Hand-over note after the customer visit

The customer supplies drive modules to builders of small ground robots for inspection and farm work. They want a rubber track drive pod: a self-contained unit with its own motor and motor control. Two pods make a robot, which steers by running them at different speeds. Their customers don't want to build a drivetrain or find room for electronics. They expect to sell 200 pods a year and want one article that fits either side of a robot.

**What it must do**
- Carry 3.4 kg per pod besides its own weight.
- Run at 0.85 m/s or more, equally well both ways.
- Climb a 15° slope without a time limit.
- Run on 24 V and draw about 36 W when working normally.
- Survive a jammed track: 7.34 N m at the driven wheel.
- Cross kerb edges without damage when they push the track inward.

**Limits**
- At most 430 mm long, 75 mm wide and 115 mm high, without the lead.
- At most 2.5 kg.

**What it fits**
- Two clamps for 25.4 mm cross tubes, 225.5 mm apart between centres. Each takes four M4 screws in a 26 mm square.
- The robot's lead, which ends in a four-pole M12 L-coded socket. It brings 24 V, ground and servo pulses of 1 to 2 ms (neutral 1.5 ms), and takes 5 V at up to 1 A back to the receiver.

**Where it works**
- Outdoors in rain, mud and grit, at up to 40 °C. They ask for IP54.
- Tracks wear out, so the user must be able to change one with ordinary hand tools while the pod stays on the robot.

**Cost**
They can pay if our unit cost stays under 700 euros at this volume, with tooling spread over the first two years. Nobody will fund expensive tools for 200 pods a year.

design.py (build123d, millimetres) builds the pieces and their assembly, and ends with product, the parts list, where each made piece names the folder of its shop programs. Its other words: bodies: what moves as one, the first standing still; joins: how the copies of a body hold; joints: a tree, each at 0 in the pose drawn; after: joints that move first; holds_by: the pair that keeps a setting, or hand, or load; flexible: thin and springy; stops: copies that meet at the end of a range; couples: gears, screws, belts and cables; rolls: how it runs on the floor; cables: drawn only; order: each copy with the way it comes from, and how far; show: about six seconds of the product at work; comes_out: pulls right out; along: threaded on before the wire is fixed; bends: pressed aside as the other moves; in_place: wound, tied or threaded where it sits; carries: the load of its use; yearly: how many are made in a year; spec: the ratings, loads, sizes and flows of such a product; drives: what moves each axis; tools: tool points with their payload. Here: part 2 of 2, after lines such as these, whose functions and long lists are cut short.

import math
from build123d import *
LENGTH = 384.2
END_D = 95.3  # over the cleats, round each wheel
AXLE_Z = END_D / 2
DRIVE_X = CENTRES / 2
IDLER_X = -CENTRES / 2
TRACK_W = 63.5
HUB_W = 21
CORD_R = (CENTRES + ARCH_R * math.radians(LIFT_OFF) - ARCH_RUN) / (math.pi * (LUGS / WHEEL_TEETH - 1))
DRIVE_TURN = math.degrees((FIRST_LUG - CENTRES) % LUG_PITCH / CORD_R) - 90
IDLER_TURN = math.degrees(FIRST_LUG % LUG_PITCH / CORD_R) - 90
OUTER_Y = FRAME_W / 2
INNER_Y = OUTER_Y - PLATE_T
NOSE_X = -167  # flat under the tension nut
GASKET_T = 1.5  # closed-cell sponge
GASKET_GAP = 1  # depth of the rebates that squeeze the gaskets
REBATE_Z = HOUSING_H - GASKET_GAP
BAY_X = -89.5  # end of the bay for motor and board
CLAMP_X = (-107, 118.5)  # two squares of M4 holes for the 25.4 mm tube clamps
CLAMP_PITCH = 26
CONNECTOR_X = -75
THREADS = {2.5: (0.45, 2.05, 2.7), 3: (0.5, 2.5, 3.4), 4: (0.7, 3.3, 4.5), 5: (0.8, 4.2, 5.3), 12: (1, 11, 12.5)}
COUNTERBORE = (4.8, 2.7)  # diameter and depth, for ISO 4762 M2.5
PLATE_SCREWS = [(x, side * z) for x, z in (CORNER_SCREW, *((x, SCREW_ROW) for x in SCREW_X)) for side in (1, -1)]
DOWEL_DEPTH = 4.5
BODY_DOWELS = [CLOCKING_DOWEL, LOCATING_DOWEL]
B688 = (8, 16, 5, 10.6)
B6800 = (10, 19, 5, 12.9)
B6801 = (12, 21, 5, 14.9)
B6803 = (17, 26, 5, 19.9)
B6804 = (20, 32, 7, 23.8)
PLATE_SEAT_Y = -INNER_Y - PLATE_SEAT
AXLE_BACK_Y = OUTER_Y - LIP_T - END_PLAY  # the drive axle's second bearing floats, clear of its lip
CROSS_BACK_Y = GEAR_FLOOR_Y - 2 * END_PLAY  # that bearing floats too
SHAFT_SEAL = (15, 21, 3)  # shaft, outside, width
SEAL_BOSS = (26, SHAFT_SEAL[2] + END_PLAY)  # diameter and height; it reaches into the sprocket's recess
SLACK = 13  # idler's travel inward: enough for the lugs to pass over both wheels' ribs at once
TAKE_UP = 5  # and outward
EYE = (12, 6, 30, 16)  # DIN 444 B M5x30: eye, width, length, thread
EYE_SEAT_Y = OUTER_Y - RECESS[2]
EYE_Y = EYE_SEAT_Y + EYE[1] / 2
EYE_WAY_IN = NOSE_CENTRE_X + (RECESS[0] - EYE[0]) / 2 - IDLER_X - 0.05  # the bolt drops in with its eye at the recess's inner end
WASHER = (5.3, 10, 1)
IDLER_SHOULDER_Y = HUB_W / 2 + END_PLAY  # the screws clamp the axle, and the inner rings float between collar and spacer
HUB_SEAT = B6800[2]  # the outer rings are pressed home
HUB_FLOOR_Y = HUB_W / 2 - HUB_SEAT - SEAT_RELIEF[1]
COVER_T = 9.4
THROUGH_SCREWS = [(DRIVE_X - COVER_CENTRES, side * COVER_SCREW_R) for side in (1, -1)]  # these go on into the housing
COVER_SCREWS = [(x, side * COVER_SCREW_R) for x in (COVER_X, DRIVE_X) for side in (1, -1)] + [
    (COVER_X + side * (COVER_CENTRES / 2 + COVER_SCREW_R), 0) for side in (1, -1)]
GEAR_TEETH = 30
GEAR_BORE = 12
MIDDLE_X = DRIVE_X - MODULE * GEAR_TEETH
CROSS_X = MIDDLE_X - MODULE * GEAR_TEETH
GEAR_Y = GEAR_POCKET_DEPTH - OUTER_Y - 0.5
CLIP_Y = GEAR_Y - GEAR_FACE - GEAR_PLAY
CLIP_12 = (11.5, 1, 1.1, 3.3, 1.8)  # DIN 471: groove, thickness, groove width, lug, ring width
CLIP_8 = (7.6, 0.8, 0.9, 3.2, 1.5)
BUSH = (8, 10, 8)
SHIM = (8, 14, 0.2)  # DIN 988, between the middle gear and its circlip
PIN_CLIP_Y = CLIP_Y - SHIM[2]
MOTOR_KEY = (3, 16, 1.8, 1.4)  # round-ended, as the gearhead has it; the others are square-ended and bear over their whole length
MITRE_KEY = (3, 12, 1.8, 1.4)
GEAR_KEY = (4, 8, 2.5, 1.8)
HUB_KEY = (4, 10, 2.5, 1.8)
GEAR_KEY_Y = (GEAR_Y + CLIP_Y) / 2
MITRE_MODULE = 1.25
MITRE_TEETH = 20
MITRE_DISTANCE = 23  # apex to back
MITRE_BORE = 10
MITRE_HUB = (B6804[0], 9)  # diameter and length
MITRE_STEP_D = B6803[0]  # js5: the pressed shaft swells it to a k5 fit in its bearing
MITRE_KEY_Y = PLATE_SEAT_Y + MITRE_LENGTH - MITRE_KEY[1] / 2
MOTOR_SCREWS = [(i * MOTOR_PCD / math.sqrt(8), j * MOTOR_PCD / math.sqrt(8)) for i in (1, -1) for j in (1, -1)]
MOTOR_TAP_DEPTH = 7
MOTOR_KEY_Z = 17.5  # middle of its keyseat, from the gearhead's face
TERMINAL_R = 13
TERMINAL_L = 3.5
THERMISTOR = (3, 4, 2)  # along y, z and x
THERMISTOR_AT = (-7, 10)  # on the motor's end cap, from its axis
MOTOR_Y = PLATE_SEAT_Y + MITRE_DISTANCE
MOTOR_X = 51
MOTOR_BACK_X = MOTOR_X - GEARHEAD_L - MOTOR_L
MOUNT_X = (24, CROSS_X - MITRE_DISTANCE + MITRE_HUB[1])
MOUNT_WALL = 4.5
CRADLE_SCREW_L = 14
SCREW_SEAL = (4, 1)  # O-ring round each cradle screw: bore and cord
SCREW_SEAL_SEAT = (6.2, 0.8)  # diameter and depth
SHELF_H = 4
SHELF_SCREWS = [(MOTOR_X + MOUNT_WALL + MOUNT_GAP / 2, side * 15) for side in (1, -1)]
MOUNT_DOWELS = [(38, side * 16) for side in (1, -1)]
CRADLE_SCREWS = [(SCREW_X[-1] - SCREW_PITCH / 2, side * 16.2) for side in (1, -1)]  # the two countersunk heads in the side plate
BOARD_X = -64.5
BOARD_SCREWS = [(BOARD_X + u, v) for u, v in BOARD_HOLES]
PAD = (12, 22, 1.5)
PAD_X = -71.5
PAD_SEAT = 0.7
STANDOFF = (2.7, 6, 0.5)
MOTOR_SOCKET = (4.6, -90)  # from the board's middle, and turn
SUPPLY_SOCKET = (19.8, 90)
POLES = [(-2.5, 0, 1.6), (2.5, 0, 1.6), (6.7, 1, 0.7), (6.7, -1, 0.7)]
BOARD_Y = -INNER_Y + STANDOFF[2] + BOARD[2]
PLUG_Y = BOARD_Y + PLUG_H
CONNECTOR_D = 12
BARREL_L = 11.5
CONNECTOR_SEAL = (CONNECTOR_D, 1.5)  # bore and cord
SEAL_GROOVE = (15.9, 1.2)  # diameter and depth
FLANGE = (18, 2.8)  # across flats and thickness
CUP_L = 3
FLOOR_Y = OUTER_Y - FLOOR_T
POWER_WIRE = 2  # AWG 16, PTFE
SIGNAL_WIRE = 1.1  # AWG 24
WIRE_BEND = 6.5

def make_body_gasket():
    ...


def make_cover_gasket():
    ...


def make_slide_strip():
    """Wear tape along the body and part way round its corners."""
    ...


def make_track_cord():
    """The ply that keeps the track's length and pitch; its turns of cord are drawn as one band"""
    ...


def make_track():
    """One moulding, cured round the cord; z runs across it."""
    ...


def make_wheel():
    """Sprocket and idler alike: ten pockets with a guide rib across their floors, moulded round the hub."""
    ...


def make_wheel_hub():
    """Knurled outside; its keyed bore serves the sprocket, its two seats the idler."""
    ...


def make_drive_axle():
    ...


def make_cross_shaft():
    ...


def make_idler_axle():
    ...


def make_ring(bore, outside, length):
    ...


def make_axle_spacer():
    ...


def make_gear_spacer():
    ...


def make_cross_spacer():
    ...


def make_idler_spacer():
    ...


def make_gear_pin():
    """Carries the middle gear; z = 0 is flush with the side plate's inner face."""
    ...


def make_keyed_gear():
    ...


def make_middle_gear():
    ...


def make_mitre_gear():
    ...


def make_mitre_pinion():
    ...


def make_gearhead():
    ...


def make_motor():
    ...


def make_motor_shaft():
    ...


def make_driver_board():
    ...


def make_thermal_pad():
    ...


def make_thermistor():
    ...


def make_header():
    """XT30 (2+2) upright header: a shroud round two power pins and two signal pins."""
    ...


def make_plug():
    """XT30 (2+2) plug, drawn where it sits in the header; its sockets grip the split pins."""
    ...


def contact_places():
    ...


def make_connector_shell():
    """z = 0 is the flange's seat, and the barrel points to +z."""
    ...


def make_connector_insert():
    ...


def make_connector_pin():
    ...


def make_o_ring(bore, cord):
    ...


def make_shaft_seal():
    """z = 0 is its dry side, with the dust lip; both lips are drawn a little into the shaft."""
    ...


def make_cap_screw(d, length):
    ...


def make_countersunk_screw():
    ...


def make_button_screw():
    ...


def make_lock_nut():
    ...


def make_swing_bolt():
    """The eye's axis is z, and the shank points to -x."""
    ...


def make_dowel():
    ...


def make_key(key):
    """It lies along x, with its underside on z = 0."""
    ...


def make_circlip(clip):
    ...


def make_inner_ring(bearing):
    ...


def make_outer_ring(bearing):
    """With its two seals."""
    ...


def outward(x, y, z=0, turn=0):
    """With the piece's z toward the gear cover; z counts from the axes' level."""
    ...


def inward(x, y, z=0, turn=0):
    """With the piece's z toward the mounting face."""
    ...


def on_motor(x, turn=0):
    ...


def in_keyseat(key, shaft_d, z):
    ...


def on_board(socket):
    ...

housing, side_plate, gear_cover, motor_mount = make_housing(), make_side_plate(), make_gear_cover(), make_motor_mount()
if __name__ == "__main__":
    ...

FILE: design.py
    body_gasket, cover_gasket, slide_strip = make_body_gasket(), make_cover_gasket(), make_slide_strip()
    track, track_cord, wheel, wheel_hub = make_track(), make_track_cord(), make_wheel(), make_wheel_hub()
    drive_axle, cross_shaft, idler_axle, gear_pin = make_drive_axle(), make_cross_shaft(), make_idler_axle(), make_gear_pin()
    axle_spacer, gear_spacer, cross_spacer, idler_spacer = make_axle_spacer(), make_gear_spacer(), make_cross_spacer(), make_idler_spacer()
    keyed_gear, middle_gear, mitre_gear, mitre_pinion = make_keyed_gear(), make_middle_gear(), make_mitre_gear(), make_mitre_pinion()
    gearhead, motor, motor_shaft, thermistor = make_gearhead(), make_motor(), make_motor_shaft(), make_thermistor()
    driver_board, thermal_pad, standoff = make_driver_board(), make_thermal_pad(), make_ring(*STANDOFF)
    motor_header, supply_header, motor_plug, supply_plug = make_header(), make_header(), make_plug(), make_plug()
    shell, insert, contact = make_connector_shell(), make_connector_insert(), make_connector_pin()
    connector_seal, screw_seal, shaft_seal = make_o_ring(*CONNECTOR_SEAL), make_o_ring(*SCREW_SEAL), make_shaft_seal()
    plate_screw, through_screw, board_screw = make_cap_screw(2.5, 12), make_cap_screw(2.5, 25), make_cap_screw(2.5, 8)
    mount_screw, cradle_screw, axle_screw = make_cap_screw(3, 10), make_countersunk_screw(), make_button_screw()
    swing_bolt, tension_nut, washer, dowel = make_swing_bolt(), make_lock_nut(), make_ring(*WASHER), make_dowel()
    motor_key, mitre_key, gear_key, hub_key = (make_key(key) for key in (MOTOR_KEY, MITRE_KEY, GEAR_KEY, HUB_KEY))
    gear_clip, pin_clip, bush, shim = make_circlip(CLIP_12), make_circlip(CLIP_8), make_ring(*BUSH), make_ring(*SHIM)
    inner_688, inner_6800, inner_6801, inner_6803, inner_6804 = (make_inner_ring(size) for size in (B688, B6800, B6801, B6803, B6804))
    outer_688, outer_6800, outer_6801, outer_6803, outer_6804 = (make_outer_ring(size) for size in (B688, B6800, B6801, B6803, B6804))

    sprocket_at, cross_at, idler_at = outward(DRIVE_X, 0, 0, DRIVE_TURN), outward(CROSS_X, 0, 0, DRIVE_TURN), outward(IDLER_X, 0, 0, IDLER_TURN)
    pinion_turn = DRIVE_TURN + 180 / MITRE_TEETH
    connector_at = inward(CONNECTOR_X, FLOOR_Y)
    axle_bearings = [outward(DRIVE_X, AXLE_BACK_Y), inward(DRIVE_X, PLATE_SEAT_Y)]
    both_sides = lambda y: [inward(IDLER_X, y), outward(IDLER_X, -y)]
    cover_screw_y = -OUTER_Y - COVER_T + COUNTERBORE[1]

    assembly = Compound(children=[
        outward(0, OUTER_Y) * housing,  # Housing-1
        outward(0, -INNER_Y) * side_plate,  # Side plate-1
        outward(0, -OUTER_Y) * gear_cover,  # Gear cover-1
        inward(0, -INNER_Y) * motor_mount,  # Motor mount-1
        outward(0, GASKET_GAP - INNER_Y) * body_gasket,  # Body gasket-1
        outward(0, GASKET_T - GASKET_GAP - OUTER_Y) * cover_gasket,  # Cover gasket-1
        *[place * slide_strip for place in (outward(0, 0), inward(0, 0))],  # Slide strip
        outward(0, 0) * track,  # Track-1
        outward(0, 0) * track_cord,  # Track cord-1
        *[place * wheel for place in (sprocket_at, idler_at)],  # Wheel
        *[place * wheel_hub for place in (sprocket_at, idler_at)],  # Wheel hub
        sprocket_at * drive_axle,  # Drive axle-1
        sprocket_at * in_keyseat(HUB_KEY, B6801[0], 0) * hub_key,  # Hub key-1
        inward(DRIVE_X, HUB_FLOOR_Y) * axle_spacer,  # Axle spacer-1
        outward(DRIVE_X, PLATE_SEAT_Y) * gear_spacer,  # Gear spacer-1
        outward(CROSS_X, PLATE_SEAT_Y) * cross_spacer,  # Cross spacer-1
        outward(DRIVE_X, SEAL_BOSS[1] - INNER_Y) * shaft_seal,  # Shaft seal-1
        *[place * inner_6801 for place in axle_bearings],  # Bearing 6801 inner ring
        *[place * outer_6801 for place in axle_bearings],  # Bearing 6801 outer ring
        *[place * inner_6800 for place in both_sides(HUB_W / 2 - HUB_SEAT)],  # Bearing 6800 inner ring
        *[place * outer_6800 for place in both_sides(HUB_W / 2 - HUB_SEAT)],  # Bearing 6800 outer ring
        inward(CROSS_X, CROSS_BACK_Y) * inner_688,  # Bearing 688 inner ring-1
        inward(CROSS_X, CROSS_BACK_Y) * outer_688,  # Bearing 688 outer ring-1
        inward(CROSS_X, PLATE_SEAT_Y) * inner_6803,  # Bearing 6803 inner ring-1
        inward(CROSS_X, PLATE_SEAT_Y) * outer_6803,  # Bearing 6803 outer ring-1
        on_motor(MOUNT_X[1] - B6804[2]) * inner_6804,  # Bearing 6804 inner ring-1
        on_motor(MOUNT_X[1] - B6804[2]) * outer_6804,  # Bearing 6804 outer ring-1
        cross_at * cross_shaft,  # Cross shaft-1
        *[outward(x, GEAR_Y, 0, DRIVE_TURN) * keyed_gear for x in (DRIVE_X, CROSS_X)],  # Keyed gear
        *[outward(x, CLIP_Y) * gear_clip for x in (DRIVE_X, CROSS_X)],  # Gear circlip
        sprocket_at * in_keyseat(GEAR_KEY, GEAR_BORE, -GEAR_KEY_Y) * gear_key,  # Gear key-1
        cross_at * in_keyseat(GEAR_KEY, GEAR_BORE, -GEAR_KEY_Y) * gear_key,  # Gear key-2
        cross_at * in_keyseat(MITRE_KEY, MITRE_BORE, -MITRE_KEY_Y) * mitre_key,  # Mitre key-1
        on_motor(MOTOR_X, pinion_turn) * in_keyseat(MOTOR_KEY, MITRE_BORE, MOTOR_KEY_Z) * motor_key,  # Motor key-1
        outward(MIDDLE_X, -INNER_Y) * gear_pin,  # Gear pin-1
        outward(MIDDLE_X, GEAR_Y, 0, 180 / GEAR_TEETH - DRIVE_TURN) * middle_gear,  # Middle gear-1
        outward(MIDDLE_X, GEAR_Y) * bush,  # Gear bush-1
        outward(MIDDLE_X, CLIP_Y) * shim,  # Gear shim-1
        outward(MIDDLE_X, PIN_CLIP_Y) * pin_clip,  # Pin circlip-1
        inward(CROSS_X, PLATE_SEAT_Y, 0, -DRIVE_TURN) * mitre_gear,  # Mitre gear-1
        on_motor(CROSS_X - MITRE_DISTANCE, pinion_turn) * mitre_pinion,  # Mitre pinion-1
        on_motor(MOTOR_X) * gearhead,  # Gearhead-1
        on_motor(MOTOR_X) * motor,  # Motor-1
        on_motor(MOTOR_X, pinion_turn) * motor_shaft,  # Motor shaft-1
        Pos(0, *THERMISTOR_AT) * on_motor(MOTOR_BACK_X) * thermistor,  # Thermistor-1
        *[on_motor(MOTOR_X + MOUNT_WALL) * Pos(*at) * mount_screw for at in MOTOR_SCREWS],  # Motor screw
        *[inward(x, SHELF_H - INNER_Y, z) * mount_screw for x, z in SHELF_SCREWS],  # Shelf screw
        *[outward(x, -OUTER_Y, z) * cradle_screw for x, z in CRADLE_SCREWS],  # Cradle screw
        *[outward(x, -INNER_Y - SCREW_SEAL_SEAT[1] / 2, z) * screw_seal for x, z in CRADLE_SCREWS],  # Screw seal
        *[inward(x, -INNER_Y - DOWEL_DEPTH, z) * dowel for x, z in MOUNT_DOWELS],  # Mount dowel
        *[outward(x, OUTER_Y - REBATE_Z + DOWEL_DEPTH, z) * dowel for x, z in BODY_DOWELS],  # Body dowel
        *[outward(x, COUNTERBORE[1] - OUTER_Y, z) * plate_screw for x, z in PLATE_SCREWS],  # Plate screw
        *[outward(x, cover_screw_y, z) * plate_screw for x, z in COVER_SCREWS],  # Cover screw
        *[outward(x, cover_screw_y, z) * through_screw for x, z in THROUGH_SCREWS],  # Long cover screw
        outward(IDLER_X, 0) * idler_axle,  # Idler axle-1
        outward(IDLER_X, -IDLER_SHOULDER_Y) * idler_spacer,  # Idler spacer-1
        *[place * swing_bolt for place in both_sides(EYE_Y)],  # Swing bolt
        *[place * washer for place in both_sides(EYE_SEAT_Y + EYE[1])],  # Axle washer
        *[place * axle_screw for place in both_sides(EYE_SEAT_Y + EYE[1] + WASHER[2])],  # Axle screw
        *[Location((NOSE_X, y, AXLE_Z), (0, -90, 0)) * tension_nut for y in (EYE_Y, -EYE_Y)],  # Tension nut
        inward(BOARD_X, STANDOFF[2] - INNER_Y) * driver_board,  # Driver board-1
        inward(PAD_X, (STANDOFF[2] - PAD_SEAT - PAD[2]) / 2 - INNER_Y) * thermal_pad,  # Thermal pad-1
        *[inward(x, -INNER_Y, z) * standoff for x, z in BOARD_SCREWS],  # Board standoff
        *[inward(x, BOARD_Y, z) * board_screw for x, z in BOARD_SCREWS],  # Board screw
        on_board(MOTOR_SOCKET) * motor_header,  # Motor header-1
        on_board(MOTOR_SOCKET) * motor_plug,  # Motor plug-1
        on_board(SUPPLY_SOCKET) * supply_header,  # Supply header-1
        on_board(SUPPLY_SOCKET) * supply_plug,  # Supply plug-1
        connector_at * shell,  # Connector shell-1
        connector_at * insert,  # Connector insert-1
        *[connector_at * Pos(*at) * contact for at in contact_places()],  # Connector pin
        connector_at * Pos(0, 0, -SEAL_GROOVE[1] / 2) * connector_seal,  # Connector seal-1
    ])


def copies(name, *numbers):
    return [f"{name}-{n}" for n in numbers]


def bearing_copies(size, number):
    return [f"Bearing {size} {ring} ring-{number}" for ring in ("inner", "outer")]


def put(names, way=None, travel=0):
    return {"put": names, "from": way, "travel": travel} if way else {"put": names}


def keyed_gear_steps(n, spacer):
    return [put([spacer], TO_COVER, 14), {"put": [f"Gear key-{n}"], "path": [[3 * v for v in KEY_WAY], [0, -13, 0]]},
            put([f"Keyed gear-{n}"], TO_COVER, 14), put([f"Gear circlip-{n}"], TO_COVER, 5)]


def tensioner_steps(n, way):
    return [{"put": [f"Swing bolt-{n}"], "path": [[EYE_WAY_IN, 0, 0], [0, 10 * way[1], 0]]}, put([f"Tension nut-{n}"], TO_IDLER, 9),
            put([f"Axle washer-{n}"], way, 5), put([f"Axle screw-{n}"], way, 18)]


def wire(colour, pole, points):
    """Through (x, y, z, heading) inside the housing; z counts from the axes' level."""
    return {"d": POWER_WIRE if pole < 2 else SIGNAL_WIRE, "finish": f"{colour} plastic",
            "through": [["frame", [x, y, AXLE_Z + z], list(way)] for x, y, z, way in points]}


def pole_place(socket, pole):
    at = (on_board(socket) * Pos(*POLES[pole][:2])).position
    return at.X, at.Z - AXLE_Z


def supply_wire(colour, pole, contact, top_y, side_z, bottom_y):
    """From the supply plug along the bay's floor, round the connector in a service loop, and back up into its solder cup."""
    (x, z), (cup_u, cup_v) = pole_place(SUPPLY_SOCKET, pole), contact_places()[contact]
    cup_x, cup_z, far_x = CONNECTOR_X + cup_u, -cup_v, BAY_X + POWER_WIRE
    loop_r = math.hypot(cup_x - far_x, cup_z - side_z) / 2
    return wire(colour, pole, [
        (x, PLUG_Y, z, TO_BACK), (x, top_y - WIRE_BEND, z, TO_BACK), (x - WIRE_BEND, top_y, z, TO_IDLER), (CONNECTOR_X, top_y, side_z, TO_IDLER),
        (far_x + WIRE_BEND, top_y, side_z, TO_IDLER), (far_x, top_y - WIRE_BEND, side_z, TO_COVER), (far_x, bottom_y + loop_r, side_z, TO_COVER),
        ((far_x + cup_x) / 2, bottom_y, (side_z + cup_z) / 2, (cup_x - far_x, 0, cup_z - side_z)), (cup_x, bottom_y + loop_r, cup_z, TO_BACK),
        (cup_x, FLOOR_Y - FLANGE[1] - CUP_L, cup_z, TO_BACK)])


def motor_wire(colour, pole, start, bend, across=0):
    """From the motor's end past the supply plug, and over into the motor plug from the side."""
    x, z = pole_place(MOTOR_SOCKET, pole)
    side, top_y = math.copysign(1, z), PLUG_Y + bend
    return wire(colour, pole, [
        (*start, TO_IDLER), (x + bend + across, top_y - 1.5, z + side * (2 * bend + across), (-1, 0.4, 0)),
        (x, top_y, z + side * bend, (0, 0, -side)), (x, PLUG_Y, z, TO_COVER)])


def thermistor_lead(side):
    return MOTOR_BACK_X - THERMISTOR[2], MOTOR_Y + THERMISTOR_AT[0], THERMISTOR_AT[1] + side * SIGNAL_WIRE


TO_COVER, TO_BACK, TO_IDLER, TO_DRIVE = [0, -1, 0], [0, 1, 0], [-1, 0, 0], [1, 0, 0]
PINION_TURN = math.radians(DRIVE_TURN + 180 / MITRE_TEETH)
MOTOR_KEY_WAY = [0, -math.cos(PINION_TURN), -math.sin(PINION_TURN)]
KEY_WAY = [math.cos(math.radians(DRIVE_TURN)), 0, math.sin(math.radians(DRIVE_TURN))]
NUT_TURN = 360 / THREADS[5][0]  # degrees of a tension nut to each mm of the idler's travel
NUT_OFF, NUT_ON = (IDLER_X - EYE[2] - NOSE_X) * NUT_TURN, TAKE_UP * NUT_TURN  # off the bolt's tip, to change the track, and drawn right up
EASED = 5.5  # the idler's travel inward that the nuts follow on their threads
TRACK_SPEED = 980  # mm/s
RATED, STALL = 1.13, 7.34  # N m at the gearhead
GEARING = 0.93  # share that the three meshes pass on
ANODISED = {"material": "aluminium 6061-T6", "finish": "#74767a anodised aluminium"}
GEARMOTOR = f"coreless planetary gear motor 32 mm, 10 mm keyed shaft, 24 V, 1.5 A, 23:1, 233 rpm, {RATED} N m, stall {STALL} N m"
MITRE = f"mitre gear module {MITRE_MODULE}, {MITRE_TEETH} teeth, mounting distance {MITRE_DISTANCE}, bore {MITRE_BORE} with keyway, hardened teeth"
CONNECTOR = "circular connector M12 L, 4 pins, 24 V power inlet plug, rear mount, with potted leads, 63 V, 16 A"
XT30 = "2 power and 2 signal poles, 15 A, 30 A peak"
BLACK = "blackened steel"
CASE_HARDENED = {"material": "case-hardening steel 16MnCr5", "finish": BLACK}

product = {
    "name": "Rubber track drive pod",
    "yearly": 200,
    "pieces": {
        "Housing": {"folder": "housing", **ANODISED},
        "Side plate": {"folder": "side_plate", **ANODISED},
        "Gear cover": {"folder": "gear_cover", **ANODISED},
        "Motor mount": {"folder": "motor_mount", "material": "aluminium 6061-T6", "finish": "aluminium"},
        # Both gaskets are closed-cell nitrile sponge with a self-adhesive back
        "Body gasket": {"folder": "body_gasket", "material": "foam", "finish": "black rubber"},
        "Cover gasket": {"folder": "cover_gasket", "material": "foam", "finish": "black rubber"},
        "Track": {"folder": "track", "material": "rubber NR", "finish": "black rubber"},
        "Track cord": {"bought": "aramid belt cord 0.8 mm, dipped for bonding to rubber, 40 turns", "material": "aramid fibre", "finish": "#6b4a2a fabric", "grams": 20, "flexible": True},
        "Wheel": {"folder": "wheel", "material": "PA6-GF30", "finish": "black plastic"},
        "Wheel hub": {"folder": "wheel_hub", "material": "aluminium 6061-T6", "finish": "black anodised aluminium"},
        "Drive axle": {"folder": "drive_axle", "material": "stainless steel 420", "finish": "stainless steel"},
        "Cross shaft": {"folder": "cross_shaft", "material": "alloy steel 42CrMo4", "finish": "steel"},
        "Idler axle": {"folder": "idler_axle", "material": "stainless steel 303", "finish": "stainless steel"},
        "Axle spacer": {"folder": "axle_spacer", "material": "stainless steel 303", "finish": "stainless steel"},
        "Gear spacer": {"folder": "gear_spacer", "material": "stainless steel 303", "finish": "stainless steel"},
        "Cross spacer": {"folder": "cross_spacer", "material": "stainless steel 303", "finish": "stainless steel"},
        "Idler spacer": {"folder": "idler_spacer", "material": "stainless steel 303", "finish": "stainless steel"},
        "Gear pin": {"folder": "gear_pin", "material": "stainless steel 420", "finish": "stainless steel"},
        "Keyed gear": {"folder": "keyed_gear", "material": "case-hardening steel 16MnCr5", "finish": "steel"},
        "Middle gear": {"folder": "middle_gear", "material": "case-hardening steel 16MnCr5", "finish": "steel"},
        "Driver board": {"folder": "driver_board", "material": "FR4", "finish": "green plastic"},
        "Gearhead": {"bought": GEARMOTOR, "material": "steel", "finish": "steel", "grams": 105,
                     "threads": [{"male": False, "d": 3, "pitch": 0.5, "from": [x, y, 0], "to": [x, y, -MOTOR_TAP_DEPTH]} for x, y in MOTOR_SCREWS]},
        "Motor": {"bought": GEARMOTOR, "material": "steel", "finish": BLACK, "grams": 230},
        "Motor shaft": {"bought": GEARMOTOR, "material": "steel C45", "finish": "steel", "grams": 22},
        "Thermistor": {"bought": "NTC thermistor 10 k, surface type with leads, 150 C", "material": "epoxy", "finish": "black plastic", "grams": 0.05},
        # The gears' supplier finishes their soft hubs for the bearings
        "Mitre gear": {"bought": f"{MITRE}, hub {MITRE_HUB[0]} with a ground step of {MITRE_STEP_D} js5", **CASE_HARDENED},
        "Mitre pinion": {"bought": f"{MITRE}, hub {MITRE_HUB[0]} ground", **CASE_HARDENED},
        # The 6801, 6803 and 6804 have C3 clearance, since their fits close them from both sides
        # The bearings have two rubber seals (2RS), and the 6800 and 6801 are stainless; balls and seals count with the outer ring
        **{f"Bearing {size} {ring} ring": {"bought": f"BEARING {size}"} for size in (688, 6800, 6801, 6803, 6804) for ring in ("inner", "outer")},
        "Shaft seal": {"bought": "rotary shaft seal {} x {} x {}, double lip, nbr".format(*SHAFT_SEAL), "material": "rubber", "finish": "black rubber", "grams": 1},
        "Gear bush": {"bought": "wrapped composite bush 8 x 10 x 8", "material": "mild steel strip with sintered bronze and PTFE lining", "finish": "bronze", "grams": 1.7},
        "Gear shim": {"bought": "shim ring 8 x 14 x 0.2, steel, DIN 988", "material": "steel strip, cold rolled", "finish": "steel", "grams": 0.16},
        "Motor key": {"bought": "parallel key DIN6885 A 3 x 3 x 16, steel C45", "material": "steel C45", "finish": "bright steel"},
        "Mitre key": {"bought": "square-ended parallel key DIN6885 B 3 x 3 x 12, steel C45", "material": "steel C45", "finish": "bright steel"},
        "Gear key": {"bought": "square-ended parallel key DIN6885 B 4 x 4 x 8, steel C45", "material": "steel C45", "finish": "bright steel"},
        "Hub key": {"bought": "square-ended parallel key DIN6885 B 4 x 4 x 10, stainless A4", "material": "stainless steel 316", "finish": "stainless steel"},
        "Gear circlip": {"bought": "shaft circlip DIN 471 12 x 1, groove 11.5 x 1.1", "material": "spring steel", "finish": BLACK},
        "Pin circlip": {"bought": "shaft circlip DIN 471 8 x 0.8, groove 7.6 x 0.9", "material": "spring steel", "finish": BLACK},
        "Motor screw": {"bought": "ISO4762 M3x10", "finish": BLACK},
        "Shelf screw": {"bought": "ISO4762 M3x10", "finish": BLACK},
        "Cradle screw": {"bought": f"ISO10642 M3x{CRADLE_SCREW_L}", "finish": BLACK},
        "Screw seal": {"bought": "ORING {}x{}".format(*SCREW_SEAL)},
        "Plate screw": {"bought": "ISO4762 M2.5x12", "finish": BLACK},
        "Cover screw": {"bought": "ISO4762 M2.5x12", "finish": BLACK},
        "Long cover screw": {"bought": "ISO4762 M2.5x25", "finish": BLACK},
        "Board screw": {"bought": "ISO4762 M2.5x8", "finish": BLACK},
        "Board standoff": {"bought": "NYLON M2.5"},
        "Mount dowel": {"bought": "ISO2338 3x8"},
        "Body dowel": {"bought": "ISO2338 3x8"},
        "Swing bolt": {"bought": "swing bolt DIN 444 B M5x30, stainless A2", "material": "stainless steel 304", "finish": "stainless steel",
                       "threads": [{"male": True, "d": 5, "pitch": 0.8, "from": [-EYE[2], 0, 0], "to": [EYE[3] - EYE[2], 0, 0]}]},
        "Tension nut": {"bought": "ISO7040 M5", "finish": "zinc steel"},
        "Axle screw": {"bought": "ISO7380 M5x16", "finish": BLACK},
        "Axle washer": {"bought": "ISO7089 M5", "finish": BLACK},
        "Slide strip": {"bought": "self-adhesive UHMW wear tape 25.4 x 0.8", "material": "UHMW on acrylic adhesive", "finish": "#2c2e2d plastic", "grams": 4, "flexible": True},
        "Thermal pad": {"bought": "thermal pad 12 x 22 x 1.5, 3 W/mK", "material": "silicone", "finish": "light blue rubber", "grams": 0.8},
        **{f"{name} header": {"bought": f"XT30(2+2) board header, {XT30}", "material": "PA66 and gold-plated brass", "finish": "yellow plastic", "grams": 1.2}
           for name in ("Motor", "Supply")},
        **{f"{name} plug": {"bought": f"XT30(2+2) cable plug, {XT30}", "material": "PA66 and gold-plated brass", "finish": "yellow plastic", "grams": 1.5}
           for name in ("Motor", "Supply")},
        "Connector shell": {"bought": CONNECTOR, "material": "brass", "finish": "brass", "grams": 8,
                            "threads": [{"male": True, "d": CONNECTOR_D, "pitch": 1, "from": [0, 0, 0], "to": [0, 0, BARREL_L]}]},
        "Connector insert": {"bought": CONNECTOR, "material": "PA66", "finish": "black plastic", "grams": 0.5},
        "Connector pin": {"bought": CONNECTOR, "material": "brass, gold plated", "finish": "gold", "grams": 0.25},
        "Connector seal": {"bought": "ORING {}x{}".format(*CONNECTOR_SEAL)},
    },
    "bodies": {
        "frame": ["Housing-1"],
        "sprocket": ["Drive axle-1", "Wheel-1", "Wheel hub-1", "Hub key-1", "Axle spacer-1", "Gear spacer-1", "Keyed gear-1", "Gear key-1", "Gear circlip-1",
                     *copies("Bearing 6801 inner ring", 1, 2)],
        "middle gear": ["Middle gear-1", "Gear bush-1"],
        "cross shaft": ["Cross shaft-1", "Mitre gear-1", "Mitre key-1", "Cross spacer-1", "Keyed gear-2", "Gear key-2", "Gear circlip-2",
                        "Bearing 688 inner ring-1", "Bearing 6803 inner ring-1"],
        "motor shaft": ["Motor shaft-1", "Mitre pinion-1", "Motor key-1", "Bearing 6804 inner ring-1"],
        "idler axle": ["Idler axle-1", "Idler spacer-1",
                       *[copy for name in ("Bearing 6800 inner ring", "Swing bolt", "Axle washer", "Axle screw") for copy in copies(name, 1, 2)]],
        "idler": ["Wheel-2", "Wheel hub-2", *copies("Bearing 6800 outer ring", 1, 2)],
        "back nut": ["Tension nut-1"],
        "front nut": ["Tension nut-2"],
    },
    # Pressed rings and pins also take retaining compound, and every screw and the connector medium threadlocker
    # All three meshes, the gear pin and the shaft seal's lips are packed for life with NLGI 2 lithium EP grease
    "joins": [
        ["Wheel-1", "Wheel hub-1", "overmould"], ["Wheel-2", "Wheel hub-2", "overmould"], ["Track-1", "Track cord-1", "overmould"],
        *[[ring, "Side plate-1", "press"] for ring in ("Bearing 6801 outer ring-2", "Bearing 6803 outer ring-1", "Shaft seal-1")],
        ["Bearing 6804 outer ring-1", "Motor mount-1", "press"],
        *[[ring, "Wheel hub-2", "press"] for ring in copies("Bearing 6800 outer ring", 1, 2)],
        *[[dowel, "Housing-1", "press"] for dowel in copies("Body dowel", 1, 2)],
        *[[dowel, "Side plate-1", "press"] for dowel in copies("Mount dowel", 1, 2)],
        *[[hub, "Drive axle-1", "press"] for hub in (*copies("Bearing 6801 inner ring", 1, 2), "Wheel hub-1", "Keyed gear-1")],
        *[[hub, "Cross shaft-1", "press"] for hub in ("Bearing 688 inner ring-1", "Mitre gear-1", "Keyed gear-2")],
        ["Bearing 6803 inner ring-1", "Mitre gear-1", "press"], ["Bearing 6804 inner ring-1", "Mitre pinion-1", "press"],
        ["Gear pin-1", "Side plate-1", "press"], ["Gear bush-1", "Middle gear-1", "press"],
        ["Gear circlip-1", "Drive axle-1", "snap"], ["Gear circlip-2", "Cross shaft-1", "snap"], ["Pin circlip-1", "Gear pin-1", "snap"],
        *[[strip, "Housing-1", "glue"] for strip in copies("Slide strip", 1, 2)],
        ["Body gasket-1", "Housing-1", "glue"], ["Cover gasket-1", "Gear cover-1", "glue"], ["Thermistor-1", "Motor-1", "glue"],
        ["Motor header-1", "Driver board-1", "solder"], ["Supply header-1", "Driver board-1", "solder"],
        ["Motor plug-1", "Motor header-1", "press"], ["Supply plug-1", "Supply header-1", "press"],
    ],

    "joints": [
        {"name": "sprocket", "type": "hinge", "on": "frame", "moves": "sprocket", "at": [DRIVE_X, 0, AXLE_Z], "axis": TO_BACK},
        {"name": "middle gear", "type": "hinge", "on": "frame", "moves": "middle gear", "at": [MIDDLE_X, GEAR_Y, AXLE_Z], "axis": TO_BACK},
        {"name": "cross shaft", "type": "hinge", "on": "frame", "moves": "cross shaft", "at": [CROSS_X, 0, AXLE_Z], "axis": TO_BACK},
        {"name": "motor shaft", "type": "hinge", "on": "frame", "moves": "motor shaft", "at": [MOTOR_X, MOTOR_Y, AXLE_Z], "axis": TO_DRIVE},
        # The nuts set the tension; then both axle screws, at 2 N m, clamp their eyes to the plates, of which one pair is named
        {"name": "tension", "type": "slide", "on": "frame", "moves": "idler axle", "at": [IDLER_X, 0, AXLE_Z], "axis": TO_IDLER, "range": [-SLACK, TAKE_UP],
         "after": {"back nut": NUT_OFF, "front nut": NUT_OFF}, "holds_by": ["Swing bolt-2", "Side plate-1"]},
        {"name": "idler", "type": "hinge", "on": "idler axle", "moves": "idler", "at": [IDLER_X, 0, AXLE_Z], "axis": TO_BACK},
        *[{"name": name, "type": "screw", "on": "idler axle", "moves": name, "at": [NOSE_X, y, AXLE_Z], "axis": TO_DRIVE, "pitch": THREADS[5][0],
           "range": [NUT_OFF, NUT_ON], "after": {"tension": TAKE_UP}, "comes_out": True} for name, y in (("back nut", EYE_Y), ("front nut", -EYE_Y))],
    ],
    "stops": [{"joint": "tension", "at": at, "between": ["Idler axle-1", "Housing-1"]} for at in (-SLACK, TAKE_UP)],
    "couples": [
        {"follows": "middle gear", "drive": "sprocket", "ratio": -1, "between": ["Middle gear-1", "Keyed gear-1"]},
        {"follows": "cross shaft", "drive": "middle gear", "ratio": -1, "between": ["Keyed gear-2", "Middle gear-1"]},
        {"follows": "motor shaft", "drive": "cross shaft", "ratio": -1, "between": ["Mitre pinion-1", "Mitre gear-1"]},
        {"follows": "idler", "drive": "sprocket", "between": ["Wheel-2", "Wheel-1"], "belt": "Track-1"},
    ],
    "bends": [["Track cord-1", "Wheel-2"]],  # the idler draws the track, and the cord in it, out of its arch
    "drives": [{"joint": "sprocket", "by": ["Gearhead-1", "Motor shaft-1"], "rated": round(RATED * GEARING, 2), "peak": round(STALL * GEARING, 1),
                "speed": round(math.degrees(TRACK_SPEED / CORD_R))}],
    "tools": [{"on": "Housing-1", "at": [sum(CLAMP_X) / 2, OUTER_Y, AXLE_Z], "payload_kg": 3.4}],
    "rolls": {"along": TO_DRIVE, "wheels": [["sprocket", "Wheel-1"]], "driven_by": "sprocket"},
    # 24 V, 7 A, 15 A for a second: the robot's battery, fuse and cut-off -> connector (16 A) -> red and black wires -> supply plug -> MOSFET bridge.
    # Motor, 1.5 A running, 15 A stalled: bridge -> motor plug -> blue and yellow wires -> its terminals.
    # Current: a shunt in each leg of the bridge -> controller, which chops it at 15 A when driving, reversing and braking.
    # Motor's temperature: thermistor -> grey wires -> motor plug -> controller, which adds the winding's I2t to it. It gives over 7 A for
    # one second and the rated 1.5 A at most from 110 C in the winding, and cuts the drive at 125 C or if the thermistor's lead opens.
    # 5 V, 1 A: the board's regulator -> its controller, and by the orange wire and the connector -> the robot's receiver.
    # Command: servo pulses of 3 to 5 V -> connector -> white wire -> controller's comparator, whose pull-up holds an open lead still;
    # without pulses both low switches short the motor and brake it.
    # The controller is programmed at its UPDI pad; its firmware is left out
    "cables": [
        supply_wire("black", 0, 2, 18, 14, -7), supply_wire("red", 1, 3, 18.5, -16, -7),
        supply_wire("white", 2, 0, 14.5, -10, -8), supply_wire("orange", 3, 1, 16, -6.5, -8),
        *[motor_wire(colour, pole, (MOTOR_BACK_X - TERMINAL_L, MOTOR_Y, side * TERMINAL_R), WIRE_BEND) for colour, pole, side in (("blue", 0, -1), ("yellow", 1, 1))],
        motor_wire("grey", 2, thermistor_lead(-1), 3.6), motor_wire("grey", 3, thermistor_lead(1), 3.6, 2),
    ],
    "order": [
        put(["Housing-1"]),
        put(copies("Body dowel", 1, 2), TO_COVER, 8),
        {"group": "connector", "steps": [
            put(["Connector shell-1", "Connector insert-1", *copies("Connector pin", 1, 2, 3, 4)]),
            put(["Connector seal-1"], TO_BACK, 15)]},
        put(["@connector"], TO_COVER, 50),
        put(["Body gasket-1"], TO_COVER, 20),
        put(["Idler axle-1"], TO_COVER, 36),
        *tensioner_steps(1, TO_BACK),  # this holds the axle upright for the side plate
        {"group": "idler", "steps": [
            put(["Wheel hub-2"]),
            put(["Wheel-2"], TO_COVER, 28),  # moulded round the hub, not pushed on
            put(bearing_copies(6800, 1), TO_BACK, 10),
            put(bearing_copies(6800, 2), TO_COVER, 10)]},
        put(["@idler"], TO_COVER, 36),
        put(["Idler spacer-1"], TO_COVER, 8),
        {"group": "sprocket wheel", "steps": [put(["Wheel hub-1"]), put(["Wheel-1"], TO_COVER, 28)]},  # moulded round the hub, not pushed on
        {"group": "sprocket", "steps": [
            put(["Drive axle-1"]),
            put(["Hub key-1"], KEY_WAY, 6),
            put(["@sprocket wheel"], TO_BACK, 40),
            put(["Axle spacer-1"], TO_BACK, 20),
            put(bearing_copies(6801, 1), TO_BACK, 8)]},
        {"group": "motor", "steps": [
            put(["Gearhead-1", "Motor-1", "Motor shaft-1"]),
            put(["Motor key-1"], MOTOR_KEY_WAY, 3),
            put(["Thermistor-1"], TO_IDLER, 5)]},
        {"group": "pinion", "steps": [put(["Mitre pinion-1"]), put(bearing_copies(6804, 1), TO_IDLER, 11)]},
        {"group": "gearmotor", "steps": [
            put(["Motor mount-1"]),
            put(["@motor"], TO_IDLER, 56),
            put(copies("Motor screw", 1, 2, 3, 4), TO_DRIVE, 34),
            put(["@pinion"], TO_DRIVE, 20)]},
        {"group": "cross shaft", "steps": [put(["Cross shaft-1"]), put(["Mitre key-1"], KEY_WAY, 5)]},
        {"group": "board", "steps": [put(["Driver board-1"]), put(["Motor header-1", "Supply header-1"], TO_BACK, 6)]},
        {"group": "middle gear", "steps": [put(["Middle gear-1"]), put(["Gear bush-1"], TO_BACK, 10)]},
        {"group": "drive", "steps": [
            put(["Side plate-1"]),
            put(["Gear pin-1"], TO_COVER, 12),
            put(bearing_copies(6801, 2), TO_BACK, 11),
            put(["Shaft seal-1"], TO_BACK, 5),
            put(bearing_copies(6803, 1), TO_BACK, 9),
            put(copies("Mount dowel", 1, 2), TO_BACK, 7),
            put(["Mitre gear-1", *copies("Screw seal", 1, 2)], TO_BACK, 10),
            put(["@cross shaft"], TO_COVER, 50),
            *keyed_gear_steps(2, "Cross spacer-1"),
            put(["@sprocket"], TO_BACK, 24),
            *keyed_gear_steps(1, "Gear spacer-1"),
            put(["@middle gear"], TO_COVER, 12),
            put(["Gear shim-1"], TO_COVER, 5),
            put(["Pin circlip-1"], TO_COVER, 5),
            put(["@gearmotor"], TO_BACK, 40),
            put(copies("Shelf screw", 1, 2), TO_BACK, 44),
            put(copies("Cradle screw", 1, 2), TO_COVER, 18),
            put(bearing_copies(688, 1), TO_BACK, 8),
            put(["Thermal pad-1", *copies("Board standoff", 1, 2, 3, 4)], TO_BACK, 5),
            put(["@board"], TO_BACK, 10),
            put(copies("Board screw", 1, 2, 3, 4), TO_BACK, 20),
            put(["Motor plug-1"], TO_BACK, 12),
            put(["Supply plug-1"], TO_BACK, 12)]},  # the connector's leads reach it with the side plate lying beside the housing
        put(["@drive"], TO_COVER, 56),  # the drive axle's bearing enters first, then the cross shaft's, the idler's axle and the dowels
        put(copies("Plate screw", *range(1, 9)), TO_COVER, 16),
        {"group": "cover", "steps": [put(["Gear cover-1"]), put(["Cover gasket-1"], TO_BACK, 5)]},
        put(["@cover"], TO_COVER, 10),
        put([*copies("Cover screw", *range(1, 7)), *copies("Long cover screw", 1, 2)], TO_COVER, 30),
        *tensioner_steps(2, TO_COVER),
        put(["Slide strip-1"], [0, 0, 1], 8),
        put(["Slide strip-2"], [0, 0, -1], 8),
        # The track and the cord in it are one endless loop, slid on from the side with the nuts off and the idler right in
        {"put": ["Track cord-1"], "in_place": "wound"},
        {"put": ["Track-1"], "in_place": "wound"},
    ],
    "show": [
        {"move": {"tension": -EASED, "back nut": -EASED * NUT_TURN, "front nut": -EASED * NUT_TURN}, "seconds": 0.8},
        {"move": {"tension": 0, "back nut": 0, "front nut": 0}, "seconds": 0.8},
        {"move": {"sprocket": 360}, "seconds": 2.2},
        {"move": {"sprocket": 0}, "seconds": 2.2},
    ],
    "carries": [{"on": ["Housing-1"], "newtons": 34}],
    "spec": {"grams": 2040, "size": [LENGTH, TRACK_W, END_D], "volts": 24, "watts": 36,
             "mates": [["Connector shell-1", f"M{CONNECTOR_D}x1"], ["Housing-1", f"holes {CLAMP_PITCH}"]],
             "loads": [{"joint": "sprocket", "newton_metres": STALL}]},
}
